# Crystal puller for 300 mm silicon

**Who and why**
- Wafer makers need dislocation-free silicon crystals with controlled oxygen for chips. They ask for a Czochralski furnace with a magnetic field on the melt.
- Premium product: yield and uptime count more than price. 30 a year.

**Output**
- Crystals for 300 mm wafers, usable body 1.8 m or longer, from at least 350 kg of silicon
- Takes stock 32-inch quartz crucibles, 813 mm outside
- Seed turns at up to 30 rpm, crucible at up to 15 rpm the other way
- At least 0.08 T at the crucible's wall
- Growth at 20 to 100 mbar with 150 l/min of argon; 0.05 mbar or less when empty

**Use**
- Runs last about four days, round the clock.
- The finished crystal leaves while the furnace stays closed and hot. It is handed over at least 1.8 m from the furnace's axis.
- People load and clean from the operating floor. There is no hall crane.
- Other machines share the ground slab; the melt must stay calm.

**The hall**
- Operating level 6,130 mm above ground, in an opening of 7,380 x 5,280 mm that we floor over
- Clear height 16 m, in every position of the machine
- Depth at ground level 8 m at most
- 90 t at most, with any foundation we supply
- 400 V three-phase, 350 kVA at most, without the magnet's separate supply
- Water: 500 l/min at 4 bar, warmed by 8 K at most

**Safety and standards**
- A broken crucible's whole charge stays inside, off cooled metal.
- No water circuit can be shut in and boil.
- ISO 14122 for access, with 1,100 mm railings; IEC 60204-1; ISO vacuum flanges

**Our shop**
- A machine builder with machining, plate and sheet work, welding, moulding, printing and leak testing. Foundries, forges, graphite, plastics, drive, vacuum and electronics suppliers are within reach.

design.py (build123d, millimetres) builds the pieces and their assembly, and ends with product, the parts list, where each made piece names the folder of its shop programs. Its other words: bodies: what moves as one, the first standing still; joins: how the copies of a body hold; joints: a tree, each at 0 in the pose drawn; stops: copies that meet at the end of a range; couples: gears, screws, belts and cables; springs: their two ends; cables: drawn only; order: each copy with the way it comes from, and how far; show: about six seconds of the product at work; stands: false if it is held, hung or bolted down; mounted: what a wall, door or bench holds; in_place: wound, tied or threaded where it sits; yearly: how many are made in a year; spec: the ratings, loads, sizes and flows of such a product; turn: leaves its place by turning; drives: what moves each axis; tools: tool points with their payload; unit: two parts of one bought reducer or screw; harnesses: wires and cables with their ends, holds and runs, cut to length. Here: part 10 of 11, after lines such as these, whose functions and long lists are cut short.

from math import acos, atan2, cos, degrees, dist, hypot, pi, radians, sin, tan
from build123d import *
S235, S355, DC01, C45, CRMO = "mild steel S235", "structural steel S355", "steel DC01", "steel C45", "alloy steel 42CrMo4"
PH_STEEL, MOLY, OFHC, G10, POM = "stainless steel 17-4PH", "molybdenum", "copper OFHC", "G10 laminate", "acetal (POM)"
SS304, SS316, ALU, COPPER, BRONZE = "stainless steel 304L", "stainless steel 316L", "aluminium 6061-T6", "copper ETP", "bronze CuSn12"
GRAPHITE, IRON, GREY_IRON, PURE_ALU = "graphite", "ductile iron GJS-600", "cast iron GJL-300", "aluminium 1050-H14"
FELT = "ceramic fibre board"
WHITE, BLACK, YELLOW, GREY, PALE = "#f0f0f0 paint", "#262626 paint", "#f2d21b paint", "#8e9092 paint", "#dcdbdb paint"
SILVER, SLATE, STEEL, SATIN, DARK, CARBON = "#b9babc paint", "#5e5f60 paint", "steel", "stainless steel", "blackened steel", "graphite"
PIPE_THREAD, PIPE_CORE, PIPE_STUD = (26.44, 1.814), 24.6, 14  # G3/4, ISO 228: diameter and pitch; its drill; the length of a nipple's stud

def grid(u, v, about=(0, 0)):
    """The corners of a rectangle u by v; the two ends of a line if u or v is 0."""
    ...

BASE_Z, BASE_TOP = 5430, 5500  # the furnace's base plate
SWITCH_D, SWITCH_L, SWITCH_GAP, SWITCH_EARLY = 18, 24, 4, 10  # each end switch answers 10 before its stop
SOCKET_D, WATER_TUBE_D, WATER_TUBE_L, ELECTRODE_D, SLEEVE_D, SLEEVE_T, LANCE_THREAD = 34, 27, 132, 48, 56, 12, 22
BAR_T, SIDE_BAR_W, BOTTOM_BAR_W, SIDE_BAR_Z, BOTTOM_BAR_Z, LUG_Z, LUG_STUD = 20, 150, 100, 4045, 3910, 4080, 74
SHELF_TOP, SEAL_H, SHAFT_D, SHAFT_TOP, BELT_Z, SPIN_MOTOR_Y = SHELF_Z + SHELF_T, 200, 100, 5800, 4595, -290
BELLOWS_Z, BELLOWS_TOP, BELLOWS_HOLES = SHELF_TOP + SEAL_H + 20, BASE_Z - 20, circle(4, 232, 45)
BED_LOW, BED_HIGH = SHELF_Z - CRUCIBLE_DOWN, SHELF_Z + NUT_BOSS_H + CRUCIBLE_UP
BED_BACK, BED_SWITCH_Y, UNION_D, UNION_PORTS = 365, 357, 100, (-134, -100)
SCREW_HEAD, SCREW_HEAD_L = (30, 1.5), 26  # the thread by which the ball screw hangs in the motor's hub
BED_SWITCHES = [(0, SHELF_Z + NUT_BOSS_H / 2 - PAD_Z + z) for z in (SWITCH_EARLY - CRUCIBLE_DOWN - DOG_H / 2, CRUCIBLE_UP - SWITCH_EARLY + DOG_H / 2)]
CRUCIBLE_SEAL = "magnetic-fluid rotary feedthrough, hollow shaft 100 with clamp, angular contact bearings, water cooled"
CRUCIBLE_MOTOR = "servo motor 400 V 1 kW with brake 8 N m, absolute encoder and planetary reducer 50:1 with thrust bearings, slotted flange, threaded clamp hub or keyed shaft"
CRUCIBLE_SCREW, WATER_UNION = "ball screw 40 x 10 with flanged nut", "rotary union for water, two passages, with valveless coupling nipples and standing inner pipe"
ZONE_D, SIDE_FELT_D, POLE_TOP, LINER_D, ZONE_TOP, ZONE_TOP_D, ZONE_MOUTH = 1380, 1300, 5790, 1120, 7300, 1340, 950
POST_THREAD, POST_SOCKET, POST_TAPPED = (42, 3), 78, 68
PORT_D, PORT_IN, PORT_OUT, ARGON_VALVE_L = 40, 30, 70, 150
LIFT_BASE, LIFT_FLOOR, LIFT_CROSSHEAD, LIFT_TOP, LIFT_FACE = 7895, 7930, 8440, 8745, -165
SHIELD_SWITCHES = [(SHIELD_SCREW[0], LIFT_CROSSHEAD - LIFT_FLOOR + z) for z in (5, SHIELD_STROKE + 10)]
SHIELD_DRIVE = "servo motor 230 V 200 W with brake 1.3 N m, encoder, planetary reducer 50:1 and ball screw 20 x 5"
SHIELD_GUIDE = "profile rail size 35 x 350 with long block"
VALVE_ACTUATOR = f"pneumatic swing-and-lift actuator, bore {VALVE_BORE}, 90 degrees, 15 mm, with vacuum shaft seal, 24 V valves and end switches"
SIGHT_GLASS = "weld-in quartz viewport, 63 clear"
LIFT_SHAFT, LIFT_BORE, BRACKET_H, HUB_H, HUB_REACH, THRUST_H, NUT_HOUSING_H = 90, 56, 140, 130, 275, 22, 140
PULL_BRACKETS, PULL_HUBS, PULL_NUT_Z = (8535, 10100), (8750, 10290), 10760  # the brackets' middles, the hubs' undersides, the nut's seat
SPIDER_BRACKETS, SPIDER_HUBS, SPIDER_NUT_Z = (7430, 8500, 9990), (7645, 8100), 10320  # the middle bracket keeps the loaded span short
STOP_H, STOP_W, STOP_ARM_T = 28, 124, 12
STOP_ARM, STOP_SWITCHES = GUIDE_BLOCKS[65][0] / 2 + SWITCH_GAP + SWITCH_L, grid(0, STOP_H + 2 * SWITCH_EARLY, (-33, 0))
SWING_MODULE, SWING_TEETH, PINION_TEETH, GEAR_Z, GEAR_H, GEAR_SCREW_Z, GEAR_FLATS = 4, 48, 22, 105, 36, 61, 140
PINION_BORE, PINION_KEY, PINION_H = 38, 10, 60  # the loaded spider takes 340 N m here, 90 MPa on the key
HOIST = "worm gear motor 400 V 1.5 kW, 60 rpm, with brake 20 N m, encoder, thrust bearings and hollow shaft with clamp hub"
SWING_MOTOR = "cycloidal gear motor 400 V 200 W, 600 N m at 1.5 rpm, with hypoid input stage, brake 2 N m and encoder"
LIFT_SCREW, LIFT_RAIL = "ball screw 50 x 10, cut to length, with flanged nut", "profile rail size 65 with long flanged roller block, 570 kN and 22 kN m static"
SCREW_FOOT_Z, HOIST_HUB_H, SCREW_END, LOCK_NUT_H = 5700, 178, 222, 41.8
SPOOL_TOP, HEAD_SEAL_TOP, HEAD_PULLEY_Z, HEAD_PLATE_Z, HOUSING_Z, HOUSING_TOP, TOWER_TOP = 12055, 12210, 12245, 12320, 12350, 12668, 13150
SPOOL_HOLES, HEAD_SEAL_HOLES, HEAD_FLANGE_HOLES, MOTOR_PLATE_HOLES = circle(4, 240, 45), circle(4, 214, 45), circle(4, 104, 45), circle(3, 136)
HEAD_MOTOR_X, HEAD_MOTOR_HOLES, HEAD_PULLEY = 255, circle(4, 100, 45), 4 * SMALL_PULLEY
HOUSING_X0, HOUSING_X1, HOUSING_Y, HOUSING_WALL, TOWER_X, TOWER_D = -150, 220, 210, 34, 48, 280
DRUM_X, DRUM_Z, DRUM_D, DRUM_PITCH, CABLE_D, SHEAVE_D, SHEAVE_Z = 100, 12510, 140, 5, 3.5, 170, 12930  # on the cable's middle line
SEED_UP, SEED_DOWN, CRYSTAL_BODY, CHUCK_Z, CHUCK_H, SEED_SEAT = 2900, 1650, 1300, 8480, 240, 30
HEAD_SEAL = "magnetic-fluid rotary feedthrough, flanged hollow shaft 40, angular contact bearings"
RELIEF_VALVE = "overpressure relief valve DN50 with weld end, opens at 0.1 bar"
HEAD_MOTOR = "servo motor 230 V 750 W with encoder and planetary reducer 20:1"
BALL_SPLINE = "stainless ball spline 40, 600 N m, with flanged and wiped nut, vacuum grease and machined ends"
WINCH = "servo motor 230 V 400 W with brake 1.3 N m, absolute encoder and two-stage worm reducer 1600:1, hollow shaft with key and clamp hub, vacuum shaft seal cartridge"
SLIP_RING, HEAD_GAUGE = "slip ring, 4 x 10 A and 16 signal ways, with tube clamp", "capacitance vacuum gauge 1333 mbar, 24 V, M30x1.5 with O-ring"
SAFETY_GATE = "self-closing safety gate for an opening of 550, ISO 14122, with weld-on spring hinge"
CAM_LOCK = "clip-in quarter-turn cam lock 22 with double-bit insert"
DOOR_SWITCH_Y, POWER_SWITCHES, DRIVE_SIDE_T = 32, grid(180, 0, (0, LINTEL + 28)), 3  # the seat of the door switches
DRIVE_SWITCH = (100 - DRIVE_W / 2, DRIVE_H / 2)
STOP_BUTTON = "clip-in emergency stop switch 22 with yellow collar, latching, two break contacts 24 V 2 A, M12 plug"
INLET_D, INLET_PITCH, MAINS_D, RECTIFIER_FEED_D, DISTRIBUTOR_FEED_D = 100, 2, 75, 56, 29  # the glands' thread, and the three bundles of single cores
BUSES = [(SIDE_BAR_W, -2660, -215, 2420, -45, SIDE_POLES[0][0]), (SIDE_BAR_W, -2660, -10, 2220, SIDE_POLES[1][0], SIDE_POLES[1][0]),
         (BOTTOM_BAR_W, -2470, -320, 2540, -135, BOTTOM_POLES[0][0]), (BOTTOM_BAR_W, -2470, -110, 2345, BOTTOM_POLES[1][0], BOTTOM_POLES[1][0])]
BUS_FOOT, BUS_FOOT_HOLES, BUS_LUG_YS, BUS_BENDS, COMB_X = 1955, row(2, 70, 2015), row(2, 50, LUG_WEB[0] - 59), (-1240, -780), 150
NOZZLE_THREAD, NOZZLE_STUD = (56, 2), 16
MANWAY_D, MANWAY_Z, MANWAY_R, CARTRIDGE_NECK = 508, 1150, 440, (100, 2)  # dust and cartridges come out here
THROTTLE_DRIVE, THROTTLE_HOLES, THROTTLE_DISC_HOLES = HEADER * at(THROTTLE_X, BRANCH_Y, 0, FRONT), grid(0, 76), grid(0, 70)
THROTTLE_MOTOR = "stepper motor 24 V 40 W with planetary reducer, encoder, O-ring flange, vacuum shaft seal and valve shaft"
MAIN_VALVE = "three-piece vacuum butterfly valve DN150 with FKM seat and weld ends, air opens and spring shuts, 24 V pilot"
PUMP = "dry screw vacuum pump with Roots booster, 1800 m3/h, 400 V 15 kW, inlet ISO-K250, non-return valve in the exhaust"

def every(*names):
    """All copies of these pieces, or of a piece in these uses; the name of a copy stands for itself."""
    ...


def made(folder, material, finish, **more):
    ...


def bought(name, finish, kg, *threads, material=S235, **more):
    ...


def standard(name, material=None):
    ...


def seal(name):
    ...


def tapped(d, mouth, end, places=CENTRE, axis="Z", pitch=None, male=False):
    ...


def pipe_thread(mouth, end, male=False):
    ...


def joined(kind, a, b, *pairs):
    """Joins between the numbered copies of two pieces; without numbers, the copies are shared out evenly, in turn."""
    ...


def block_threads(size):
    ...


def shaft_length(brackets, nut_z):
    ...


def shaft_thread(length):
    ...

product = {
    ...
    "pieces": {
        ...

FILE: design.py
        "Magnet box plate": made("magnet_box_plate", S235, BLACK),
        "Magnet box hood": made("magnet_box_hood", S235, BLACK),
        "Base plate": made("base_plate", SS316, SATIN),
        "Base liner": made("base_liner", SS316, SATIN),
        "Electrode sleeve": made("electrode_sleeve", "PEEK", "#c9b79c plastic"),
        "O-ring 58x4": seal("ORING 58x4"),
        "Electrode": made("electrode", COPPER, "nickel", threads=tapped(48, -115, -72, pitch=1.5, male=True) + tapped(36, LUG_Z - BASE_TOP - LUG_STUD, LUG_Z - BASE_TOP - 10, pitch=1.5, male=True)
                          + tapped(LANCE_THREAD, LUG_Z - BASE_TOP - LUG_STUD, LUG_Z - BASE_TOP - LUG_STUD + 22, pitch=1.5)
                          + tapped(POST_THREAD[0], 104, 32, pitch=POST_THREAD[1], male=True)),
        "Electrode nut": standard("ISO4035 M48x1.5", SS304),
        "Water lance": bought("cascade water junction M22x1.5, with valveless coupling nipples and tube 13 x 1 cut to length", "brass", 0.9, tapped(LANCE_THREAD, 16, 0, pitch=1.5, male=True), material="brass CW617N"),
        "Crucible bed": made("crucible_bed", GREY_IRON, BLACK, threads=tapped(SWITCH_D, BED_SWITCH_Y, 335, BED_SWITCHES, "Y", 1)),
        "Crucible rail": bought("profile rail size 45 x 1470 with flange blocks", STEEL, 15),
        "Crucible rail block": bought("profile rail size 45 x 1470 with flange blocks", STEEL, 2.8, block_threads(45)),
        "Crucible carriage": made("crucible_carriage", IRON, GREY),
        "Crucible ball screw": bought(CRUCIBLE_SCREW, STEEL, 11, tapped(SCREW_HEAD[0], *(BED_HIGH - BED_LOW + 10 + z for z in (SCREW_HEAD_L, 0)), pitch=SCREW_HEAD[1], male=True)),
        "Crucible ball nut": bought(CRUCIBLE_SCREW, STEEL, 1.9),
        "Cap screw M8x25": standard("ISO4762 M8x25", SS304),
        "Crucible motor case": bought(CRUCIBLE_MOTOR, "black paint", 14),
        "Crucible lift motor shaft": bought(CRUCIBLE_MOTOR, STEEL, 1, tapped(SCREW_HEAD[0], -30, 2, pitch=SCREW_HEAD[1])),
        "Crucible seal housing": bought(CRUCIBLE_SEAL, SATIN, 28, tapped(10, SEAL_H, SEAL_H - 20, BELLOWS_HOLES), material=SS304),
        "Crucible seal sleeve": bought(CRUCIBLE_SEAL, SATIN, 10, material=SS304),
        "Crucible shaft": made("crucible_shaft", SS316, SATIN, threads=tapped(48, 0, 30, pitch=1.5)),
        "Crucible pulley": made("crucible_pulley", ALU, "aluminium"),
        "Crucible belt": bought("ribbed belt 16 PJ 1105", "black rubber", 0.2, material="rubber"),
        "Crucible spin motor shaft": bought(CRUCIBLE_MOTOR, STEEL, 1, tapped(8, -92, -66)),
        "Motor pulley": made("motor_pulley", C45, DARK),
        "Shaft end washer": made("shaft_end_washer", SS304, SATIN),
        "Water union rotor": bought(WATER_UNION, SATIN, 1, tapped(48, 25, 0, pitch=1.5, male=True), material=SS304),
        "Water union body": bought(WATER_UNION, "nickel", 4, tapped(8, -50, -23, [(0, UNION_PORTS[0])], "Y"), material="brass CW617N"),
        "Belt guard": made("belt_guard", DC01, BLACK),
        "Bellows flange": made("bellows_flange", SS316, SATIN),
        "Crucible bellows": made("crucible_bellows", SS316, SATIN),
        "Half coupling": made("half_coupling", SS304, SATIN, threads=pipe_thread(30, 12)),
        "Hose nipple": bought("valveless coupling nipple G3/4 with captive seal", SATIN, 0.15, pipe_thread(-PIPE_STUD, 0, male=True), material=SS304),
        "Water tube": made("water_tube", SS304, SATIN),
        "Jacket baffle": made("jacket_baffle", SS304, SATIN),
        "Chamber foot flange": made("chamber_foot_flange", SS316, SATIN),
        "Lower chamber wall": made("lower_chamber_wall", SS316, SATIN),
        "Lower chamber jacket": made("lower_chamber_jacket", SS304, SATIN),
        "Lower chamber top flange": made("lower_chamber_top_flange", SS316, SATIN),
        "Cap screw M16x75": standard("ISO4762 M16x75"),
        "Chamber O-ring": seal("ORING 1450x10"),
        "Upper chamber wall": made("upper_chamber_wall", SS316, SATIN),
        "Upper chamber jacket": made("upper_chamber_jacket", SS304, SATIN),
        "Upper chamber top flange": made("upper_chamber_top_flange", SS316, "chrome"),
        "Chamber water collar": made("chamber_water_collar", SS304, SATIN),
        "Chamber lug": made("chamber_lug", SS304, SATIN),
        "Bottom insulation": made("bottom_insulation", FELT, CARBON),
        "Spill tray": made("spill_tray", GRAPHITE, CARBON),
        "Heater post": made("heater_post", GRAPHITE, CARBON, threads=tapped(24, POLE_TOP - BASE_TOP - 32, POLE_TOP - BASE_TOP - 32 - POST_TAPPED)
                            + tapped(POST_THREAD[0], 0, POST_SOCKET, pitch=POST_THREAD[1])),
        "Side heater": made("side_heater", GRAPHITE, CARBON),
        "Bottom heater": made("bottom_heater", GRAPHITE, CARBON),
        "Heater bolt": made("heater_bolt", GRAPHITE, CARBON, threads=tapped(24, -78, -12, male=True)),
        "Hot zone liner": made("hot_zone_liner", GRAPHITE, CARBON),
        "Side insulation": made("side_insulation", FELT, CARBON),
        "Hot zone top ring": made("hot_zone_top_ring", GRAPHITE, CARBON),
        "Top insulation": made("top_insulation", FELT, CARBON),
        "Shaft sleeve": made("shaft_sleeve", FELT, CARBON),
        "Crucible rod": made("crucible_rod", GRAPHITE, CARBON),
        "Crucible tray": made("crucible_tray", GRAPHITE, CARBON),
        "Susceptor": made("susceptor", GRAPHITE, CARBON),

        "Quartz crucible": bought("arc-fused quartz crucible, 32 inch", "white", 54, material="quartz glass"),
        "Silicon melt": bought("polysilicon charge, molten", "#ff8a2a plastic", 150, material="crystal silicon", prop=True),
        "Lid flange": made("lid_flange", SS316, SATIN),
        "Lid dome": made("lid_dome", SS316, SATIN),
        "Lid jacket": made("lid_jacket", SS304, SATIN),
        "Lid neck": made("lid_neck", SS316, SATIN),
        "Lid neck jacket": made("lid_neck_jacket", SS304, SATIN),
        "Lid neck flange": made("lid_neck_flange", SS316, SATIN),
        "O-ring 545x7": seal("ORING 545x7"),
        "Camera port": made("camera_port", SS316, SATIN),
        "Viewport frame": bought(SIGHT_GLASS, SATIN, 0.6, material=SS304),
        "Viewport window": bought(SIGHT_GLASS, "clear", 0.08, material="quartz glass"),
        "Diameter camera": bought("diameter camera 24 V 6 W with lens, filter and cooled housing", "aluminium", 4, material=ALU),
        "Cap screw M6x25": standard("ISO4762 M6x25", SS304),
        "Instrument port": made("instrument_port", SS316, SATIN, threads=tapped(30, PORT_OUT, PORT_OUT - 25, pitch=1.5)),
        "Pyrometer": bought("two-colour pyrometer 24 V 3 W with sealed quartz window, M30x1.5 with O-ring", "#555555 paint", 0.6, tapped(30, -20, 0, pitch=1.5, male=True), material=SS304),
        "Furnace argon valve": bought("argon mass flow controller 100 l/min with shut-off valve, 24 V, outlet M30x1.5 with O-ring, self-sealing inlet", SILVER, 1.4, tapped(30, -20, 0, pitch=1.5, male=True), material=SS316),
        "Lid header": made("lid_header", SS304, "#333333 paint"),
        "Lid feed pipe": made("lid_feed_pipe", SS304, "#333333 paint"),
        "Lid ring pipe": made("lid_ring_pipe", SS304, SATIN),
        "Round stub": made("round_stub", SS304, SATIN),
        "Shield port": made("shield_port", SS316, SATIN),
        "Shield lift base": made("shield_lift_base", SS316, SATIN),
        "Shield lift upright": made("shield_lift_upright", ALU, BLACK, threads=tapped(SWITCH_D, LIFT_FACE - 25, LIFT_FACE, SHIELD_SWITCHES, "Y", 1)),
        "Shield lift top plate": made("shield_lift_top_plate", ALU, "aluminium"),
        "Shield screw bush": made("shield_screw_bush", BRONZE, "bronze"),
        "Cap screw M8x40": standard("ISO4762 M8x40", SS304),
        "Shield rail": bought(SHIELD_GUIDE, DARK, 2.2),
        "Shield rail block": bought(SHIELD_GUIDE, DARK, 1.9, block_threads(35)),
        "Shield crosshead": made("shield_crosshead", SS316, BLACK),
        "Crosshead leg": made("crosshead_leg", SS316, BLACK),
        "Shield motor case": bought(SHIELD_DRIVE, "black paint", 3),
        "Shield ball screw": bought(SHIELD_DRIVE, DARK, 1.2),
        "Shield ball nut": bought(SHIELD_DRIVE, DARK, 0.4),
        "Shield bellows": made("shield_bellows", SS316, DARK),
        "Shield rod": made("shield_rod", SS316, SATIN),
        "Shield hanger": made("shield_hanger", SS316, SATIN),
        "Shield skirt": made("shield_skirt", GRAPHITE, CARBON),
        "Heat shield": made("heat_shield", GRAPHITE, CARBON),
        "Shield insulation": made("shield_insulation", FELT, CARBON),
        "Shield cone": made("shield_cone", GRAPHITE, CARBON),
        "Valve floor": made("valve_floor", SS316, "#303030 paint"),
        "Valve wall": made("valve_wall", SS316, "#303030 paint", inside=SATIN),
        "Valve roof": made("valve_roof", SS316, "#303030 paint"),
        "Locating block": made("locating_block", SS304, SATIN),
        "Service cover": made("service_cover", SS316, "#303030 paint"),
        "Valve actuator case": bought(VALVE_ACTUATOR, "#3a3a3a paint", 17, material=ALU),
        "Valve piston": bought(VALVE_ACTUATOR, STEEL, 0.5, material=ALU),
        "Valve shaft": bought(VALVE_ACTUATOR, SATIN, 3, tapped(8, 2, 28), material=SS316),
        "Shutter arm": made("shutter_arm", SS316, SATIN),
        "Shutter": made("shutter", SS316, SATIN),
        "Shutter reflector": made("shutter_reflector", SS316, "chrome"),
        "Shutter O-ring": seal("ORING 495x7"),
        "Column foot": made("column_foot", S355, BLACK),
        "Column front": made("column_front", S355, BLACK),
        "Column side": made("column_side", S355, BLACK),
        "Column back": made("column_back", S355, BLACK),
        "Column diaphragm": made("column_diaphragm", S355, BLACK),
        "Column cap": made("column_cap", S355, BLACK),
        "Column gusset": made("column_gusset", S355, BLACK),
        "Lift stop": made("lift_stop", S355, GREY, threads=tapped(SWITCH_D, STOP_ARM, STOP_ARM - STOP_ARM_T, STOP_SWITCHES, "X", 1)),
        "Hose bracket": made("hose_bracket", SS304, "#181818 paint"),
        "Screw foot bracket": made("screw_foot_bracket", S355, BLACK),
        "Pull lift rail": bought(LIFT_RAIL, STEEL, 58),
        "Spider lift rail": bought(LIFT_RAIL, DARK, 94),
        "Lift rail block": bought(LIFT_RAIL, STEEL, 16, block_threads(65)),
        "Pull lift bracket": made("pull_lift_bracket", IRON, GREY),
        "Spider lift bracket": made("spider_lift_bracket", S355, GREY),
        "Pull lift shaft": made("pull_lift_shaft", CRMO, "chrome", threads=shaft_thread(shaft_length(PULL_BRACKETS, PULL_NUT_Z))),
        "Spider lift shaft": made("spider_lift_shaft", CRMO, "chrome", threads=shaft_thread(shaft_length(SPIDER_BRACKETS, SPIDER_NUT_Z))),
        "Thrust collar": made("thrust_collar", C45, "chrome"),
        "Thrust bearing": bought("thrust ball bearing 51118, 90 x 120 x 22", STEEL, 0.7),
        "Lift nut housing": made("lift_nut_housing", C45, "chrome", threads=tapped(LIFT_SHAFT, -NUT_HOUSING_H, 45 - NUT_HOUSING_H, pitch=2)),
        "Lift ball nut": bought(LIFT_SCREW, STEEL, 3),
        "Pull ball screw": bought(LIFT_SCREW, "chrome", 22, tapped(36, SCREW_END, HOIST_HUB_H - 2, pitch=1.5, male=True)),
        "Spider ball screw": bought(LIFT_SCREW, "chrome", 92, tapped(36, SCREW_END, HOIST_HUB_H - 2, pitch=1.5, male=True)),
        "Hoist gearbox": bought(HOIST, "#55575a paint", 61),
        "Hoist hollow shaft": bought(HOIST, STEEL, 7),
        "Lock nut M36": standard("ISO7040 M36x1.5", SS304),
        "Arm hub": made("arm_hub", S355, BLACK),
        "Arm bush": made("arm_bush", BRONZE, "bronze"),
        "Swing gear": made("swing_gear", C45, STEEL),
        "Swing motor case": bought(SWING_MOTOR, SILVER, 16),
        "Swing motor shaft": bought(SWING_MOTOR, STEEL, 3.3, tapped(8, GEAR_Z + PINION_H - 2, GEAR_Z + PINION_H - 26)),
        "Swing pinion": made("swing_pinion", C45, STEEL),
        "Pull arm upright": made("pull_arm_upright", S355, BLACK),
        "Pull arm web": made("pull_arm_web", S355, BLACK),
        "Pull arm end plate": made("pull_arm_end_plate", S355, BLACK),
        "Spider sleeve": made("spider_sleeve", S355, BLACK),
        "Spider beam": made("spider_beam", S355, BLACK),
        "Spider prong": made("spider_prong", S355, BLACK),
        "Spider centre": made("spider_centre", S355, BLACK),
        "Spider web": made("spider_web", S355, BLACK),
        "Spider hook": made("spider_hook", SS304, SATIN),
        "Spider eye rod": made("spider_eye_rod", SS304, SATIN, threads=tapped(20, 35, 4, male=True)),
        "Pull chamber foot flange": made("pull_chamber_foot_flange", SS316, "chrome"),
        "Pull chamber wall": made("pull_chamber_wall", SS316, SATIN),
        "Pull chamber jacket": made("pull_chamber_jacket", SS304, SATIN),
        "Pull chamber cap": made("pull_chamber_cap", SS316, "chrome"),
        "Pull chamber saddle": made("pull_chamber_saddle", SS304, SATIN),
        "Hatch flange": made("hatch_flange", SS316, SATIN),
        "Hatch O-ring": seal("ORING 315x5"),
        "Hatch": made("hatch", SS316, "#eeeeec paint"),
        "Hinge lug": made("hinge_lug", SS304, SATIN),
        "Pin 10x110": standard("ISO2338 10x110", SS304),
        "Hatch knob": bought("star knob 50 with stud M12x40", "black plastic", 0.1, tapped(12, -40, -15, male=True)),
        "Riser boss": made("riser_boss", SS304, SATIN),
        "Water riser": made("water_riser", SS304, SATIN),
        "Relief valve body": bought(RELIEF_VALVE, "chrome", 13, material=SS316, inside="black paint"),
        "Water flow meter": bought("water flow meter with limit switch, 60 l/min, with valveless inlet nipple, angled weld end and weld foot", SATIN, 4, material=SS304),
        "Controller pad": made("controller_pad", SS304, SATIN),
        "Argon flow controller": bought("argon mass flow controller 200 l/min, 24 V, 1/2 face seals", SILVER, 2.5, material=SS316),
        "Gauge port": made("gauge_port", SS316, SATIN),
        "Vacuum gauge": bought(HEAD_GAUGE, "#333333 paint", 0.8, tapped(30, -20, 0, pitch=1.5, male=True), material=SS304),
        "Head spool": made("head_spool", SS316, "chrome"),
        "Spool post": made("spool_post", SS316, "chrome"),
        "Head seal housing": bought(HEAD_SEAL, "chrome", 14, tapped(8, HEAD_SEAL_TOP - SPOOL_TOP, HEAD_SEAL_TOP - SPOOL_TOP - 20, MOTOR_PLATE_HOLES), material=SS304),
        "Head seal shaft": bought(HEAD_SEAL, SATIN, 7, tapped(10, HEAD_PULLEY_Z - SPOOL_TOP, HEAD_PULLEY_Z - SPOOL_TOP - 20, HEAD_FLANGE_HOLES), material=SS304),
        "Head motor plate": made("head_motor_plate", S235, BLACK),
        "Head motor case": bought(HEAD_MOTOR, "#484848 paint", 9, tapped(8, 0, -20, HEAD_MOTOR_HOLES)),
        "Head motor shaft": bought(HEAD_MOTOR, STEEL, 0.6, tapped(8, 76, 54)),
        "Head pulley": made("head_pulley", ALU, "black anodised aluminium"),
        "Head belt": bought("ribbed belt 10 PJ 1194", "black rubber", 0.1, material="rubber"),
        "Head plate": made("head_plate", S235, BLACK),
        "Head hub screw": standard("ISO4762 M10x110", SS304),
        "Winch housing": made("winch_housing", ALU, SILVER),
        "Cable guide": made("cable_guide", "PEEK", "#b8a88a plastic"),
        "Winch lid seal": bought("FKM cord 5, spliced to a ring of 1320", "black rubber", 0.05, material="rubber FKM"),
        "Winch lid": made("winch_lid", ALU, SILVER),
        "Tower tube": made("tower_tube", ALU, "#cfd0d2 paint"),
        "Tower cap": made("tower_cap", ALU, "#cfd0d2 paint", threads=tapped(16, -30, 0, [(SHEAVE_D / 2 - TOWER_X, 0)]) + tapped(20, 0, -22, [(-TOWER_X, 0)])),
        "Load cell": bought("tension load cell 20 kN for vacuum, studs M16, with a hermetic M8 plug", SATIN, 1.1, tapped(16, 0, 40, male=True), tapped(16, -50, -68, male=True), material=SS304),
        "Sheave fork": made("sheave_fork", SS316, SATIN),
        "Pin 25x80": standard("ISO2338 25x80", SS304),
        "Sheave": made("sheave", SS316, SATIN),
        "Bearing outer ring": standard("BEARING 6005"),
        "Bearing inner ring": standard("BEARING 6005"),
        "Drum shaft": bought(BALL_SPLINE, SATIN, 3.8, material="stainless steel 440C"),
        "Spline nut": bought(BALL_SPLINE, SATIN, 1.8, material="stainless steel 440C"),
        "Drum": made("drum", SS316, SATIN, threads=tapped(70, -145, -60, pitch=DRUM_PITCH, male=True)),
        "Traverse nut": made("traverse_nut", BRONZE, "bronze", threads=tapped(70, 92, 56, pitch=DRUM_PITCH)),
        "Winch motor case": bought(WINCH, "#2c2c2c paint", 20, material=ALU),
        "Winch hollow shaft": bought(WINCH, STEEL, 3),
        "Head amplifier": bought("servo drive 230 V 400 W with load cell amplifier, in a finned case", "#1c1c1c paint", 5, tapped(8, 0, 20, grid(0, 160)), material=ALU),
        "Head terminal box": bought("terminal box 80 x 110 x 175", GREY, 1.2, tapped(8, 0, 20, grid(0, 50, (20, -20))), material=ALU),
        "Balance weight": made("balance_weight", S235, SILVER),
        "Slip ring rotor": bought(SLIP_RING, GREY, 0.8, tapped(20, -18, 0, male=True), material=ALU),
        "Slip ring stator": bought(SLIP_RING, "#e4e4e4 paint", 1.2, material=ALU),
        "Head conduit": made("head_conduit", SS304, "chrome"),
        "Conduit clip": bought("twin cable clip for tube 20", "#444444 plastic", 0.03, material="PA6"),
        "Seed chuck": made("seed_chuck", MOLY, STEEL, threads=tapped(40, CHUCK_H - 60, CHUCK_H - 90, pitch=2)),
        "Cable socket": made("cable_socket", MOLY, STEEL, threads=tapped(40, -25, -3, pitch=2, male=True)),
        "Silicon crystal": bought("silicon single crystal 300 mm on its seed, half grown", "#6f7480 plastic", 230, material="crystal silicon", prop=True),
        "Platform wall plate": made("platform_wall_plate", S235, YELLOW),
        "Platform cantilever": made("platform_cantilever", S235, YELLOW),
        "Platform tube": made("platform_tube", S235, YELLOW),
        "Platform short tube": made("platform_short_tube", S235, YELLOW),
        "Platform strut": made("platform_strut", S235, YELLOW),
        "Platform long raker": made("platform_long_raker", S235, YELLOW),
        "Platform short raker": made("platform_short_raker", S235, YELLOW),
        "Platform beam": made("platform_beam", S235, YELLOW),
        "Platform floor": made("platform_floor", S235, YELLOW),
        "Platform shelf": made("platform_shelf", S235, YELLOW),
        "Platform post": made("platform_post", S235, YELLOW),
        "Platform front rail": made("platform_front_rail", S235, YELLOW),
        "Platform end rail": made("platform_end_rail", S235, YELLOW),
        "Gate hinge": bought(SAFETY_GATE, YELLOW, 1.8),
        "Gate": bought(SAFETY_GATE, YELLOW, 3.5),
        "Ladder stile": made("ladder_stile", S235, YELLOW),
        "Ladder rung": made("ladder_rung", S235, YELLOW),
        "Stair stringer": made("stair_stringer", S355, SILVER),
        "Stair tread": made("stair_tread", S235, GREY),
        "Steps hoop": made("steps_hoop", S235, WHITE),
        "Steps stringer": made("steps_stringer", S235, WHITE),
        "Steps tread": made("steps_tread", S235, WHITE),
        "Steps cross rail": made("steps_cross_rail", S235, WHITE),
        "Steps side rail": made("steps_side_rail", S235, WHITE),
        "Power cabinet leg": made("power_cabinet_leg", S235, WHITE),
        "Power cabinet floor": made("power_cabinet_floor", S235, WHITE),
        "Cable gland": bought("multiple cable gland M100x2 for bundles to 75, with strain relief", "grey plastic", 0.4,
                              tapped(INLET_D, -16, 0, pitch=INLET_PITCH, male=True), material="PA6"),
        "Power cabinet side": made("power_cabinet_side", DC01, WHITE),
        "Power cabinet back": made("power_cabinet_back", DC01, WHITE),
        "Power cabinet lintel": made("power_cabinet_lintel", S235, WHITE, threads=tapped(SWITCH_D, DOOR_SWITCH_Y, DOOR_SWITCH_Y - 4, POWER_SWITCHES, "Y", 1)),
        "Power cabinet mullion": made("power_cabinet_mullion", S235, WHITE),
        "Power cabinet roof": made("power_cabinet_roof", S235, WHITE),
        "Power cabinet cowl": made("power_cabinet_cowl", DC01, WHITE),
        "Power lamp": bought("signal lamp 24 V 1 W with clip-in foot 20", "white plastic", 0.1, material="PC"),
        "Mounting plate": made("mounting_plate", S235, "zinc steel"),
        "Main breaker": bought("moulded-case circuit breaker 400 V 500 A with double box terminals, tap-off terminals, N and PE blocks, and undervoltage release 24 V with its own fused line-side supply", "grey plastic", 8, material="PC"),
        "Distributor": bought("busbar set 400 V 125 A with three breakers 3 x 40 A, one of 6 A, and N and PE terminals", "grey plastic", 3, material="PC"),
        "Servo drive": bought("multi-axis servo system on its backplane: supply module 400 V 40 A with isolator, filter, and outputs 24 V 20 A and 230 V 4 A; "
                              "five plug-in double-axis modules 2 x 12 A with safe torque off", "#3a3a3a paint", 24.5, material=ALU),
        "Controller": bought("safety PLC 24 V 30 W with fieldbus master, 48 inputs and 16 outputs", "grey plastic", 1.6, material="PC"),
        "Board frame": made("board_frame", POM, "black plastic"),
        "Interlock board": made("interlock_board", "FR4", "green plastic"),
        "Power door": made("power_door", DC01, WHITE),
        "Cabinet fan": bought("slim filter fan 230 V 40 W, reversible, clip-in, cut-out 223", "white plastic", 1.6, material="ABS"),
        "Rectifier": bought("water-cooled switch-mode rectifier 400 V, outputs 60 V 3000 A and 40 V 1200 A", "#85878a paint", 420, *[tapped(12, x + BAR_T / 2, x + 1.5 * BAR_T, [(y, z) for z in BUS_FOOT_HOLES], "X") for _, y, x, *_ in BUSES]),
        "Gland plate": made("gland_plate", G10, "#f0f0f0 plastic"),
        "Cabinet bracket": made("cabinet_bracket", S235, BLACK),
        "Drive cabinet shell": made("drive_cabinet_shell", DC01, GREY),
        "Drive cabinet side": made("drive_cabinet_side", DC01, GREY, threads=tapped(SWITCH_D, DOOR_SWITCH_Y, DOOR_SWITCH_Y - DRIVE_SIDE_T, [DRIVE_SWITCH], "Y", 1)),
        "Cable bushing": made("cable_bushing", "PVC", "#262626 plastic"),
        "Stop switch": bought(STOP_BUTTON, "yellow plastic", 0.04, material="PA6"),
        "Stop button": bought(STOP_BUTTON, "red plastic", 0.02, material="PA6"),
        "Drive cabinet end": made("drive_cabinet_end", S235, GREY),
        "Drive door": made("drive_door", DC01, GREY),
        "Door pin": made("door_pin", S235, "zinc steel"),
        "Lock housing": bought(CAM_LOCK, "chrome", 0.05),
        "Lock cam": bought(CAM_LOCK, DARK, 0.04),
        "Left side heater riser": made("left_side_heater_riser", COPPER, SLATE),
        "Right side heater riser": made("right_side_heater_riser", COPPER, SLATE),
        "Left bottom heater riser": made("left_bottom_heater_riser", COPPER, SLATE),
        "Right bottom heater riser": made("right_bottom_heater_riser", COPPER, SLATE),
        "Left side heater busbar": made("left_side_heater_busbar", COPPER, SLATE),
        "Right side heater busbar": made("right_side_heater_busbar", COPPER, SLATE),
        "Left bottom heater busbar": made("left_bottom_heater_busbar", COPPER, SLATE),
        "Right bottom heater busbar": made("right_bottom_heater_busbar", COPPER, SLATE),
        "Electrode lug": made("electrode_lug", COPPER, "nickel"),
        "Busbar comb": made("busbar_comb", G10, "#2c2c2c plastic"),
        "Centring ring 160": bought("ISO160 centring ring with FKM seal", SATIN, 0.15, material=SS304),
        "Pipe flange 160": made("pipe_flange_160", SS304, SATIN),
        "Downpipe": made("downpipe", SS304, "chrome"),
        "Exhaust branch": made("exhaust_branch", SS304, "chrome"),
        "Collector": made("collector", SS304, SATIN),
        "Trunk elbow": bought("butt-weld elbow 90 degrees, 159 x 3, radius 216", "chrome", 4, material=SS304),
        "Exhaust pipe": made("exhaust_pipe", SS304, SATIN),
        "Filter shell": made("filter_shell", SS304, "#7d7f82 paint"),
        "Filter manway": made("filter_manway", SS304, SATIN),
        "Filter head": made("filter_head", SS304, "#8c8e91 paint"),
        "Flanged nozzle": made("flanged_nozzle", SS304, SATIN, threads=tapped(NOZZLE_THREAD[0], 0, -20, pitch=NOZZLE_THREAD[1])),
        "Nozzle plug": bought("screw plug DIN 908 M56x2 with captive FKM seal", SATIN, 0.35, tapped(NOZZLE_THREAD[0], -NOZZLE_STUD, 0, pitch=NOZZLE_THREAD[1], male=True), material=SS304),
        "Filter lug": made("filter_lug", SS304, SATIN),
        "Filter leg": made("filter_leg", SS304, "#7d7f82 paint"),
        "Tube sheet": made("tube_sheet", SS304, SATIN),
        "Filter cartridge": bought("pleated PTFE filter cartridge 190 x 660 with steel neck M100x2 and gasket", "white plastic", 4, tapped(CARTRIDGE_NECK[0], 12, 0, pitch=CARTRIDGE_NECK[1], male=True), material="PTFE"),
        "Main valve": bought(MAIN_VALVE, "#2c2c2c paint", 24, material=SS304),
        "Pipe bellows": bought("gimbal metal bellows DN150 with weld ends and cover sleeve, for vacuum", "chrome", 9, material=SS304),
        "Throttle body": made("throttle_body", SS304, "chrome"),
        "Throttle disc": made("throttle_disc", SS304, SATIN),
        "Throttle motor case": bought(THROTTLE_MOTOR, "black paint", 6, material=ALU),
        "Throttle motor shaft": bought(THROTTLE_MOTOR, SATIN, 1, tapped(6, -3, -10, THROTTLE_DISC_HOLES, "Y"), material=SS316),
        "Pump header": made("pump_header", SS304, "chrome"),
        "Header collar": made("header_collar", SS304, "chrome"),
        "Branch pipe": made("branch_pipe", SS304, "chrome"),
        "Cleaning stub": made("cleaning_stub", SS304, "chrome"),
        "Cleaning flange": made("cleaning_flange", SS304, "chrome"),
        "Cleaning blank": made("cleaning_blank", SS304, "#77787a paint"),
        "Claw clamp": bought("ISO-K double claw clamp M10", "chrome", 0.1, material=SS304),
        "Pump ring": bought("ISO250 centring ring with FKM seal", SATIN, 0.25, material=SS304),
        "Pump elbow": bought("butt-weld elbow 90 degrees, 254 x 3, long radius, polished", "chrome", 11, material=SS304),
        "Pump cover": bought(PUMP, WHITE, 110),
        "Pump": bought(PUMP, "#222222 paint", 790),
        "Bypass valve": bought("pneumatic soft-start valve DN65 with weld ends, 24 V pilot", "chrome", 7, material=SS304),
        "Bypass pipe": made("bypass_pipe", SS304, "chrome"),
        "Vent pipe": made("vent_pipe", SS304, "chrome"),
        "Angle valve": bought("solenoid vacuum angle valve DN25, shut without current, with weld end, 24 V 10 W", "chrome", 2, material=SS304),
        "Pipe saddle": made("pipe_saddle", SS304, "chrome"),
        "Gauge box": bought("pressure controller and valve terminal 24 V 30 W, in a box 460 x 250 x 200", "#77787a paint", 9, tapped(8, 0, 22, grid(0, 120)), material=ALU),
        "Pipe stand post": made("pipe_stand_post", S235, BLACK),
        "Pipe stand beam": made("pipe_stand_beam", S235, BLACK),
        "Pipe stand plate": made("pipe_stand_plate", S235, SILVER),
        "Manifold post": made("manifold_post", SS304, BLACK),
        "Manifold header": made("manifold_header", SS304, SATIN),
        "Water valve": bought("safety group DN25 with weld end: ball valve, flow switch 24 V, pressure relief valve 4 bar with blow-off pipe, self-sealing coupling", SATIN, 2.4, material=SS304),
        "Gas regulator": bought("filter regulator 1 to 8 bar with gauge, shut-off, self-sealing couplings and stud M16", SATIN, 1.8, tapped(16, 0, -14, male=True), material=SS316),
    },
    "bodies": {
        "frame": every("Pedestal"),
        "front line": every("Jack worm-1", "Jack worm-2", "Corner gearbox output-1", "Short line shaft-1", "Long line shaft-1"),
        "back line": every("Jack worm-3", "Jack worm-4", "Corner gearbox output-2", "Short line shaft-2", "Long line shaft-2"),
        "jack 1": every("Jack screw-1"),
        "jack 2": every("Jack screw-2"),
        "jack 3": every("Jack screw-3"),
        "jack 4": every("Jack screw-4"),
        "magnet": every(
            "Jack nut", "Jack nut screw", "Magnet carriage", "Magnet guide bush", "Magnet base ring", "Magnet bolt", "Magnet yoke", "Magnet bore tube",
            "Magnet top ring", "Cold mass support", "Coil former", "Magnet coil", "Cold head port", "Cold head O-ring", "Cold head", "Cold head screw",
            "Inner radiation screen", "Outer radiation screen", "Screen end ring", "Current lead", "Magnet box", "Magnet box plate", "Magnet box hood", "Magnet box screw",
            "Coil cooling ring", "Coil spacer", "Coil link", "Screen link", "Coil link screw", "Screen link screw", "Stage screw", "Superinsulation", "Cryostat valve", "Box hose bracket",
            "HTS lead", "Lead anchor screw"),
        "cross line": every("Corner gearbox input", "Magnet motor shaft", "Cross line shaft"),
        "crucible carriage": every(
            "Crucible rail block", "Crucible carriage", "Crucible block screw", "Crucible ball nut", "Crucible nut screw", "Crucible seal housing",
            "Crucible seal screw", "Crucible belt", "Crucible spin motor case", "Crucible spin motor screw", "Water union body",
            "Union screw", "Bellows foot screw", "Bellows flange-1", "Bellows O-ring-1", "Belt guard", "Belt guard screw"),
        "crucible screw": every("Crucible ball screw", "Screw bearing inner ring", "Crucible lift motor shaft"),
        "crucible": every(
            "Crucible seal sleeve", "Crucible shaft", "Crucible pulley", "Crucible pulley set screw", "Water union rotor", "Shaft sleeve", "Crucible rod",
            "Crucible tray", "Susceptor", "Quartz crucible", "Silicon melt"),
        "crucible motor": every("Crucible spin motor shaft", "Crucible motor pulley", "Crucible pulley washer", "Shaft end screw"),
        "shield": every(
            "Shield rail block", "Shield crosshead", "Crosshead leg", "Shield block screw", "Shield ball nut", "Shield nut screw", "Shield rod", "Shield hanger",
            "Hanger bolt", "Shield skirt", "Heat shield", "Shield insulation", "Shield cone"),
        "shield screw 1": every("Shield ball screw-1"),
        "shield screw 2": every("Shield ball screw-2"),
        "valve piston": every("Valve piston"),
        "shutter": every("Valve shaft", "Shutter arm", "Shutter arm washer", "Shutter arm bolt", "Shutter", "Shutter reflector", "Shutter O-ring", "Shutter bolt"),
        "pull carriage": every(
            "Pull lift bracket", "Pull block screw", "Pull lift shaft", "Pull nut screw", "Lift rail block-1", "Lift rail block-2",
            "Bracket clamp screw-1", "Bracket clamp screw-2", "Thrust collar-1", "Thrust bearing-1", "Lift nut housing-1", "Lift ball nut-1",
            "Swing gear-1", "Gear screw-1", "Gear screw-2"),
        "spider carriage": every(
            "Spider lift bracket", "Spider block screw", "Spider lift shaft", "Spider nut screw", "Lift rail block-3", "Lift rail block-4", "Lift rail block-5",
            "Bracket clamp screw-3", "Bracket clamp screw-4", "Bracket clamp screw-5", "Thrust collar-2", "Thrust bearing-2", "Lift nut housing-2", "Lift ball nut-2",
            "Swing gear-2", "Gear screw-3", "Gear screw-4"),
        "pull screw": every("Pull ball screw", "Hoist hollow shaft-1", "Hoist nut-1"),
        "spider screw": every("Spider ball screw", "Hoist hollow shaft-2", "Hoist nut-2"),
        "pull chamber": every(
            "Pull arm upright", "Pull arm web", "Pull arm end plate", "Pull chamber foot flange", "Pull chamber wall", "Pull chamber jacket",
            "Pull chamber cap", "Pull chamber saddle", "Saddle bolt", "Hatch flange", "Hatch O-ring", "Hatch pin", "Hinge lug-3", "Hinge lug-4",
            "Riser boss", "Water riser", "Riser plug", "Pull water socket", "Pull water nipple",
            "Relief valve body", "Water flow meter", "Controller pad", "Argon flow controller", "Controller screw", "Argon inlet",
            "Roughing valve", "Head gauge port", "Head gauge", "Head spool", "Spool post", "Spool O-ring", "Spool screw",
            "Head seal housing", "Head seal screw", "Head motor plate", "Motor plate screw", "Head motor case", "Head belt", "Slip ring stator",
            "Head conduit", "Conduit clip", "Arm hub-1", "Arm hub-2", "Arm bush-1", "Arm bush-2", "Swing motor case-1", "Swing motor screw-1",
            "Swing motor screw-2", "Swing motor screw-3", "Swing motor screw-4"),
        "spider": every(
            "Spider sleeve", "Spider beam", "Spider prong", "Spider centre", "Spider web", "Hook pin", "Spider eye rod", "Arm hub-3",
            "Arm hub-4", "Arm bush-3", "Arm bush-4", "Swing motor case-2", "Swing motor screw-5", "Swing motor screw-6", "Swing motor screw-7",
            "Swing motor screw-8"),
        **{f"hook {k}": every(f"Spider hook-{k}") for k in (1, 2, 3)},
        **{f"hook lock {k}": every(f"Hook lock screw-{k}") for k in (1, 2, 3)},
        **{f"lid latch {k}": every(f"Lid latch screw-{k}") for k in (1, 2, 3, 4)},
        "pull pinion": every("Swing motor shaft-1", "Swing pinion-1", "Pinion washer-1", "Pinion screw-1"),
        "spider pinion": every("Swing motor shaft-2", "Swing pinion-2", "Pinion washer-2", "Pinion screw-2"),
        "hatch": every("Hatch", "Hinge lug-1", "Hinge lug-2"),
        "hatch knob": every("Hatch knob"),
        "head": every(
            "Head seal shaft", "Head pulley", "Head O-ring", "Head plate", "Head hub screw", "Head plate screw", "Winch housing", "Winch lid seal",
            "Winch lid", "Winch lid screw", "Tower tube", "Tower cap", "Load cell", "Sheave fork", "Sheave pin", "Traverse nut", "Traverse nut screw",
            "Winch motor case", "Winch screw", "Head amplifier", "Head terminal box", "Balance weight", "Slip ring rotor",
            "Winch bearing outer ring-1", "Winch bearing outer ring-2", "Winch bearing inner ring-3", "Winch bearing inner ring-4",
            "Sheave pin keeper", "Keeper screw", "Cable guide", "Fork guide pin"),
        "head motor": every("Head motor shaft", "Head motor pulley", "Head pulley washer", "Head pulley screw"),
        "sheave": every("Sheave", "Winch bearing outer ring-3", "Winch bearing outer ring-4"),
        "drum shaft": every("Drum shaft", "Winch hollow shaft", "Winch bearing inner ring-1", "Winch bearing inner ring-2"),
        "drum": every("Drum", "Spline nut", "Spline nut screw"),
        "seed": every("Seed chuck", "Cable socket", "Silicon crystal"),
        "left power door": every("Power door-1", "Lock housing-1"),
        "right power door": every("Power door-2", "Lock housing-2"),
        "drive door": every("Drive door", "Lock housing-3", "Lock housing-4"),
        "lock 1": every("Lock cam-1"),
        "lock 2": every("Lock cam-2"),
        "lock 3": every("Lock cam-3"),
        "lock 4": every("Lock cam-4"),
        **{f"stop {k}": every(f"Stop button-{k}") for k in (1, 2, 3, 4)},
        "throttle": every("Throttle disc", "Throttle disc screw", "Throttle motor shaft"),
        "gate": every("Gate"),
    },
    "joins": [
        *joined("glue", "Bonded anchor", "Pedestal"),
        *joined("glue", "Deck bracket", "Pedestal"),
        *joined("glue", "Pedestal bracket", "Pedestal"),
        *joined("weld", "Deck bracket", "Deck side plate", (1, 1), (2, 1), (3, 1), (4, 1), (5, 1), (6, 1), (7, 2), (8, 2), (9, 2), (10, 2), (11, 2), (12, 2)),
        *joined("weld", "Deck bracket", "Deck end plate", (13, 1), (14, 1), (15, 1), (16, 1), (17, 1), (18, 2), (19, 2), (20, 2), (21, 2), (22, 2)),
        *joined("weld", "Deck post", "Deck side plate", (1, 1), (2, 1), (3, 1), (4, 1), (5, 1), (6, 1), (7, 1), (8, 1), (9, 1), (10, 1), (11, 2), (12, 2), (13, 2), (14, 2), (15, 2), (16, 2), (17, 2), (18, 2), (19, 2), (20, 2)),
        *joined("weld", "Deck post", "Deck end plate", (21, 1), (22, 1), (23, 1), (24, 1), (25, 1), (26, 1), (27, 2), (28, 2), (29, 2), (30, 2), (31, 2), (32, 2)),
        *joined("weld", "Deck post", "Deck short rail", (1, 1), (1, 2), (2, 1), (2, 2), (3, 1), (3, 2), (4, 1), (4, 2), (11, 3), (11, 4), (12, 3), (12, 4), (13, 3), (13, 4), (14, 3), (14, 4), (14, 5), (14, 6), (15, 5), (15, 6), (16, 5), (16, 6), (17, 5), (17, 6), (17, 7), (17, 8), (18, 7), (18, 8), (19, 7), (19, 8), (20, 7), (20, 8)),
        *joined("weld", "Deck post", "Deck long rail", (5, 1), (5, 2), (6, 1), (6, 2), (7, 1), (7, 2), (8, 1), (8, 2), (9, 1), (9, 2), (10, 1), (10, 2)),
        *joined("weld", "Deck post", "Deck end rail", (1, 1), (1, 2), (10, 3), (10, 4), (11, 1), (11, 2), (20, 3), (20, 4), (21, 1), (21, 2), (22, 1), (22, 2), (23, 1), (23, 2), (24, 1), (24, 2), (25, 1), (25, 2), (26, 1), (26, 2), (27, 3), (27, 4), (28, 3), (28, 4), (29, 3), (29, 4), (30, 3), (30, 4), (31, 3), (31, 4), (32, 3), (32, 4)),
        *joined("weld", "Floor side beam", "Floor end beam", (1, 1), (1, 2), (2, 1), (2, 2)),
        *joined("weld", "Floor side beam", "Floor joist", (1, 1), (1, 2), (2, 1), (2, 2)),
        *joined("weld", "Floor side beam", "Floor front plate", (1, 1)),
        *joined("weld", "Floor side beam", "Floor back plate", (2, 1)),
        *joined("weld", "Floor end beam", "Floor front plate"),
        *joined("weld", "Floor end beam", "Floor back plate"),
        *joined("weld", "Floor joist", "Floor joist", (1, 3), (1, 4), (2, 3), (2, 4)),
        *joined("weld", "Floor joist", "Floor front plate", (1, 1), (2, 1), (3, 1)),
        *joined("weld", "Floor joist", "Floor back plate", (1, 1), (2, 1), (4, 1)),
        *joined("weld", "Floor tail joist", "Floor joist", (1, 3), (1, 4), (2, 3), (2, 4)),
        *joined("weld", "Floor tail joist", "Floor front plate"),
        *joined("weld", "Floor tail joist", "Floor back plate"),
        *joined("weld", "Floor joist", "Deck ladder stile", (3, 1), (3, 2)),
        *joined("weld", "Floor front plate", "Floor back plate"),
        *joined("weld", "Deck ladder stile", "Deck ladder rung", (1, 1), (1, 2), (1, 3), (1, 4), (1, 5), (1, 6), (1, 7), (1, 8), (1, 9), (1, 10), (2, 1), (2, 2), (2, 3), (2, 4), (2, 5), (2, 6), (2, 7), (2, 8), (2, 9), (2, 10)),
        *joined("weld", "Frame foot plate", "Frame foot", (1, 1), (2, 2)),
        *joined("weld", "Frame foot plate", "Portal post", (3, 1), (4, 2)),
        *joined("weld", "Frame foot", "Frame side beam"),
        *joined("weld", "Frame foot", "Frame cross beam", (1, 1), (2, 1)),
        *joined("weld", "Frame side beam", "Frame cross beam", *[(side, k) for side in (1, 2) for k in range(3, 8)]),
        *joined("weld", "Frame side beam", "Portal post"),
        *joined("weld", "Frame raker", "Frame foot"),
        *joined("weld", "Frame side beam", "Frame raker"),
        *joined("weld", "Frame side beam", "Raker prop"),
        *joined("weld", "Frame cross beam", "Portal post", (2, 1), (2, 2), (8, 1), (8, 2)),
        *joined("weld", "Frame cross beam", "Portal brace", (2, 1), (2, 2), (8, 1), (8, 2)),
        *joined("weld", "Frame cross beam", "Cable tray", (8, 1)),
        *joined("weld", "Frame cross beam", "Column tie", (8, 1)),
        *joined("weld", "Frame cross beam", "Stand leg", (5, 1), (5, 2), (6, 3), (6, 4)),
        *joined("weld", "Frame cross beam", "Bed pad", (7, 1), (7, 2)),
        *joined("weld", "Frame cross beam", "Gearbox pad", (1, 1), (1, 2), (1, 3)),
        *joined("weld", "Frame cross beam", "Jack pad", (3, 1), (3, 3), (4, 2), (4, 4)),
        *joined("weld", "Portal post", "Frame tube cap"),
        *joined("weld", "Portal post", "Frame raker"),
        *joined("weld", "Portal post", "Portal tie"),
        *joined("weld", "Frame raker", "Raker prop"),
        *joined("weld", "Portal brace", "Portal tie"),
        *joined("weld", "Stand leg", "Stand pad"),
        *joined("weld", "Jack pad", "Lift post"),
        *joined("weld", "Lift post", "Lift post cap"),
        *joined("press", "Jack top bush", "Lift post cap"),
        *joined("press", "Magnet guide bush", "Magnet carriage"),
        *joined("clamp", "Cross line shaft", "Magnet motor shaft"),
        *joined("clamp", "Cross line shaft", "Corner gearbox input"),
        *joined("clamp", "Short line shaft", "Corner gearbox output"),
        *joined("clamp", "Short line shaft", "Jack worm", (1, 1), (2, 3)),
        *joined("clamp", "Long line shaft", "Jack worm"),
        *joined("weld", "Magnet base ring", "Magnet yoke"),
        *joined("weld", "Magnet base ring", "Magnet bore tube"),
        *joined("weld", "Magnet yoke", "Magnet top ring"),
        *joined("weld", "Magnet yoke", "Cold head port"),
        *joined("weld", "Magnet bore tube", "Magnet top ring"),
        *joined("weld", "Magnet box plate", "Magnet yoke"),
        *joined("weld", "Magnet yoke", "Cryostat valve"),
        *joined("weld", "Lift post", "Magnet hose bracket", (3, 1)),
        *joined("weld", "Magnet box plate", "Magnet box hood", (2, 1)),
        *joined("weld", "Magnet box plate", "Box hose bracket", (1, 1)),
        *joined("glue", "Cold mass support", "Magnet base ring"),
        *joined("glue", "Cold mass support", "Coil former", (1, 1), (2, 1), (3, 1), (4, 1), (5, 1), (6, 1)),
        *joined("weld", "Coil former", "Coil former", (1, 2)),
        *joined("glue", "Magnet coil", "Coil former"),
        *joined("glue", "Magnet coil", "Coil cooling ring"),
        *joined("glue", "Coil cooling ring", "Coil spacer"),
        *joined("weld", "Screen end ring", "Inner radiation screen"),
        *joined("weld", "Screen end ring", "Outer radiation screen"),
        *joined("rests", "Screen end ring", "Cold mass support", *[(1, k) for k in range(1, 7)]),
        *joined("glue", "Superinsulation", "Screen end ring"),
        *joined("weld", "Current lead", "Magnet yoke"),
        *joined("solder", "HTS lead", "Magnet coil"),
        *joined("glue", "HTS lead", "Coil cooling ring"),
        *joined("weld", "Base plate", "Base liner"),
        *joined("press", "Screw bearing outer ring", "Crucible bed"),  # the seats of bearings, pins and seals are drawn at their nominal size
        *joined("press", "Screw bearing inner ring", "Crucible ball screw"),
        *joined("clamp", "Crucible lift motor shaft", "Crucible ball screw"),
        *joined("clamp", "Crucible seal sleeve", "Crucible shaft"),
        *joined("weld", "Lower chamber foot flange", "Lower chamber wall"),
        *joined("weld", "Lower chamber foot flange", "Lower chamber jacket"),
        *joined("weld", "Lower chamber top flange", "Lower chamber wall"),
        *joined("weld", "Lower chamber top flange", "Lower chamber jacket"),
        *joined("weld", "Lower passage plug", "Lower chamber top flange"),
        *joined("weld", "Upper chamber foot flange", "Upper chamber wall"),
        *joined("weld", "Upper chamber foot flange", "Upper chamber jacket"),
        *joined("weld", "Upper chamber wall", "Upper chamber top flange"),
        *joined("weld", "Upper chamber jacket", "Upper chamber top flange"),
        *joined("weld", "Upper chamber jacket", "Chamber water collar"),
        *joined("weld", "Chamber water collar", "Water socket", (1, 1)),
        *joined("weld", "Jacket outlet tube", "Upper chamber top flange"),
        *joined("weld", "Passage plug", "Upper chamber top flange"),
        *joined("weld", "Jacket outlet tube", "Jacket outlet socket"),
        *joined("weld", "Jacket baffle", "Lower chamber wall", (1, 1)),
        *joined("weld", "Jacket baffle", "Upper chamber wall", *[(k, 1) for k in range(2, 6)]),
        *joined("weld", "Upper chamber top flange", "Chamber water collar"),
        *joined("weld", "Upper chamber top flange", "Chamber lug"),
        *joined("rests", "Upper chamber foot flange", "Lower chamber top flange"),
        *joined("rests", "Spill tray", "Base liner"),
        *joined("rests", "Bottom insulation", "Spill tray"),
        *joined("rests", "Hot zone liner", "Bottom insulation"),
        *joined("rests", "Side insulation", "Bottom insulation"),
        *joined("rests", "Hot zone top ring", "Hot zone liner"),
        *joined("rests", "Top insulation", "Hot zone top ring"),
        *joined("rests", "Crucible rod", "Crucible shaft"),
        *joined("rests", "Shaft sleeve", "Crucible shaft"),
        *joined("rests", "Crucible tray", "Crucible rod"),
        *joined("rests", "Susceptor", "Crucible tray"),
        *joined("rests", "Quartz crucible", "Susceptor"),
        *joined("rests", "Silicon melt", "Quartz crucible"),
        *joined("weld", "Lid flange", "Lid dome"),
        *joined("weld", "Lid flange", "Lid jacket"),
        *joined("weld", "Lid dome", "Lid neck"),
        *joined("weld", "Lid dome", "Camera port"),
        *joined("weld", "Lid dome", "Pyrometer port"),
        *joined("weld", "Lid dome", "Shield port"),
        *joined("weld", "Lid jacket", "Lid neck jacket"),
        *joined("weld", "Lid jacket", "Camera port"),
        *joined("weld", "Lid jacket", "Pyrometer port"),
        *joined("weld", "Lid jacket", "Lid header leg"),
        *joined("weld", "Lid header", "Lid header leg"),
        *joined("weld", "Lid jacket", "Lid feed pipe"),
        *joined("weld", "Lid jacket", "Water socket", (1, 2)),
        *joined("weld", "Lid jacket", "Lid pipe stub"),
        *joined("weld", "Lid jacket", "Shield port"),
        *joined("weld", "Lid neck", "Lid neck flange"),
        *joined("weld", "Lid neck", "Lid gas port"),
        *joined("weld", "Lid neck jacket", "Lid gas port"),
        *joined("weld", "Lid neck", "Furnace relief valve"),
        *joined("weld", "Lid neck jacket", "Furnace relief valve"),
        *joined("weld", "Lid neck jacket", "Neck water socket"),
        *joined("weld", "Lid neck jacket", "Lid neck flange"),
        *joined("weld", "Lid header", "Lid feed pipe"),
        *joined("weld", "Lid ring pipe", "Lid pipe stub"),
        *joined("weld", "Shield port", "Shield lift base"),
        *joined("weld", "Viewport frame", "Camera port", (3, 1)),
        *joined("weld", "Viewport frame", "Valve wall", (1, 1), (2, 1)),
        *joined("rests", "Lid flange", "Upper chamber top flange"),
        *joined("press", "Shield screw bush", "Shield lift top plate"),
        *joined("weld", "Shield bellows", "Shield lift base"),
        *joined("weld", "Shield rod", "Shield crosshead"),
        *joined("weld", "Crosshead leg", "Shield crosshead"),
        *joined("rests", "Shield skirt", "Shield hanger"),
        *joined("rests", "Heat shield", "Shield skirt"),
        *joined("rests", "Shield insulation", "Heat shield"),
        *joined("rests", "Shield cone", "Heat shield"),
        *joined("weld", "Valve floor", "Valve wall"),
        *joined("weld", "Channel plug", "Valve floor"),

        *joined("press", "Valve shaft bush", "Valve roof"),
        *joined("weld", "Shutter", "Shutter reflector"),
        *joined("weld", "Valve floor", "Valve hose bracket"),
        *joined("weld", "Valve wall", "Valve roof"),
        *joined("weld", "Valve wall", "Valve hose bracket"),
        *joined("weld", "Valve roof", "Locating block"),
        *joined("weld", "Column foot", "Column front"),
        *joined("weld", "Column foot", "Column side"),
        *joined("weld", "Column foot", "Column back"),
        *joined("weld", "Column front", "Column side"),
        *joined("weld", "Column front", "Column diaphragm"),
        *joined("weld", "Column front", "Column cap"),
        *joined("weld", "Column front", "Column gusset"),
        *joined("weld", "Column front", "Screw foot bracket"),
        *joined("weld", "Column side", "Column back"),
        *joined("weld", "Column side", "Column diaphragm", (1, 1), (1, 2), (1, 3), (2, 1), (2, 2), (2, 3)),
        *joined("weld", "Column side", "Column cap"),
        *joined("weld", "Column side", "Column hose bracket", (1, 1), (2, 2), (2, 3), (2, 6)),
        *joined("weld", "Column hose bracket", "Column front", (4, 1), (5, 1)),
        *joined("weld", "Power mounting plate", "Panel bracket", (1, 1), (1, 3), (1, 4)),
        *joined("weld", "Drive mounting plate", "Panel bracket", (1, 2)),
        *joined("weld", "Frame cross beam", "Frame hose bracket", (6, 1)),
        *joined("weld", "Column back", "Column diaphragm"),
        *joined("weld", "Column back", "Column cap"),
        *joined("weld", "Column cap", "Column gusset"),
        *joined("press", "Screw foot bush", "Screw foot bracket"),
        *joined("clamp", "Pull lift bracket", "Pull lift shaft"),
        *joined("clamp", "Spider lift bracket", "Spider lift shaft"),
        *joined("clamp", "Hoist hollow shaft", "Pull ball screw", (1, 1)),
        *joined("clamp", "Hoist hollow shaft", "Spider ball screw", (2, 1)),
        *joined("press", "Arm bush", "Arm hub"),
        *joined("weld", "Arm hub", "Pull arm upright", (1, 1), (2, 1)),
        *joined("weld", "Arm hub", "Spider sleeve", (3, 1), (4, 1)),
        *joined("weld", "Arm hub", "Spider beam", (3, 1)),
        *joined("weld", "Arm hub", "Spider web", (3, 1), (4, 1)),
        *joined("weld", "Pull arm upright", "Pull arm web"),
        *joined("weld", "Pull arm web", "Pull arm end plate"),
        *joined("weld", "Spider sleeve", "Spider web"),
        *joined("weld", "Spider beam", "Spider centre"),
        *joined("weld", "Spider beam", "Spider web"),
        *joined("weld", "Spider prong", "Spider centre"),
        *joined("weld", "Spider prong", "Hook pin", (1, 1), (2, 2)),
        *joined("weld", "Spider beam", "Hook pin", (1, 3)),
        *joined("weld", "Spider centre", "Spider web"),
        *joined("weld", "Pull chamber foot flange", "Pull chamber wall"),
        *joined("weld", "Pull chamber foot flange", "Pull chamber jacket"),
        *joined("weld", "Pull chamber wall", "Pull chamber cap"),
        *joined("weld", "Pull chamber wall", "Hatch flange"),
        *joined("weld", "Pull chamber wall", "Relief valve body"),
        *joined("weld", "Pull chamber jacket", "Pull chamber cap"),
        *joined("weld", "Pull chamber jacket", "Pull chamber saddle"),
        *joined("weld", "Pull chamber jacket", "Hatch flange"),
        *joined("weld", "Pull chamber jacket", "Riser boss"),
        *joined("weld", "Pull chamber jacket", "Relief valve body"),
        *joined("weld", "Pull chamber jacket", "Water flow meter"),
        *joined("weld", "Pull chamber jacket", "Controller pad"),
        *joined("weld", "Pull chamber cap", "Argon inlet"),
        *joined("weld", "Pull chamber cap", "Head gauge port"),
        *joined("weld", "Pull chamber wall", "Roughing valve"),
        *joined("weld", "Pull chamber jacket", "Roughing valve"),
        *joined("weld", "Riser boss", "Water riser"),
        *joined("weld", "Riser plug", "Water riser"),
        *joined("weld", "Pull chamber jacket", "Pull water socket"),
        *joined("weld", "Hatch", "Hinge lug", (1, 1), (1, 2)),
        *joined("weld", "Hatch flange", "Hinge lug", (1, 3), (1, 4)),
        *joined("weld", "Hatch pin", "Hinge lug", (1, 3), (1, 4), (2, 3), (2, 4)),
        *joined("weld", "Head spool", "Spool post"),
        *joined("weld", "Head spool", "Head conduit"),
        *joined("weld", "Tower tube", "Winch lid"),
        *joined("weld", "Tower tube", "Tower cap"),
        *joined("press", "Fork guide pin", "Tower cap"),
        *joined("clamp", "Head conduit", "Conduit clip"),
        *joined("clamp", "Head conduit", "Slip ring stator"),
        *joined("clamp", "Winch hollow shaft", "Drum shaft"),
        *joined("press", "Winch bearing outer ring", "Winch housing", (1, 1), (2, 1)),
        *joined("press", "Winch bearing outer ring", "Sheave", (3, 1), (4, 1)),
        *joined("press", "Winch bearing inner ring", "Drum shaft", (2, 1)),
        *joined("rests", "Silicon crystal", "Seed chuck"),
        *joined("press", "Cable guide", "Winch housing"),
        *joined("weld", "Platform wall plate", "Platform cantilever", (1, 1), (1, 3), (2, 2), (2, 4)),
        *joined("weld", "Platform cantilever", "Platform hanger", (1, 1), (2, 2), (3, 1), (4, 2)),
        *joined("weld", "Platform cantilever", "Platform spacer", (1, 3), (2, 3)),
        *joined("weld", "Platform cantilever", "Platform shelf", (2, 1)),
        *joined("weld", "Landing beam", "Platform beam", (1, 2), (2, 2)),
        *joined("weld", "Landing beam", "Landing sill"),
        *joined("weld", "Landing beam", "Platform floor"),
        *joined("weld", "Landing sill", "Platform floor"),
        *joined("weld", "Platform hanger", "Platform spacer", (1, 2), (1, 3), (2, 2), (2, 3)),
        *joined("weld", "Platform hanger", "Platform strut"),
        *joined("weld", "Platform hanger", "Platform long raker", (1, 2)),
        *joined("weld", "Platform hanger", "Platform short raker", (2, 2)),
        *joined("weld", "Platform hanger", "Platform beam", (1, 2), (2, 2)),
        *joined("weld", "Platform king post", "Platform spacer", (1, 1), (2, 1)),
        *joined("weld", "Platform king post", "Platform strut"),
        *joined("weld", "Platform king post", "Platform long raker", (1, 1)),
        *joined("weld", "Platform king post", "Platform short raker", (2, 1)),
        *joined("weld", "Platform king post", "Platform beam", (1, 1), (2, 1)),
        *joined("weld", "Platform long raker", "Platform beam"),
        *joined("weld", "Platform short raker", "Platform beam"),
        *joined("weld", "Platform beam", "Platform end beam", (1, 1), (1, 2), (2, 1), (2, 2)),
        *joined("weld", "Platform beam", "Platform floor"),
        *joined("weld", "Platform end beam", "Platform floor"),
        *joined("weld", "Platform floor", "Platform post"),
        *joined("weld", "Platform post", "Platform front rail", (1, 1), (1, 2), (2, 1), (2, 2), (3, 1), (3, 2), (4, 1), (4, 2), (5, 1), (5, 2)),
        *joined("weld", "Platform post", "Platform end rail", (1, 1), (1, 2), (5, 3), (5, 4), (6, 1), (6, 2), (9, 3), (9, 4)),
        *joined("weld", "Platform post", "Platform back rail", (6, 1), (6, 2), (7, 1), (7, 2), (7, 3), (7, 4), (8, 3), (8, 4)),
        *joined("weld", "Platform post", "Landing rail", (8, 1), (8, 2), (10, 1), (10, 2), (9, 3), (9, 4), (11, 3), (11, 4)),
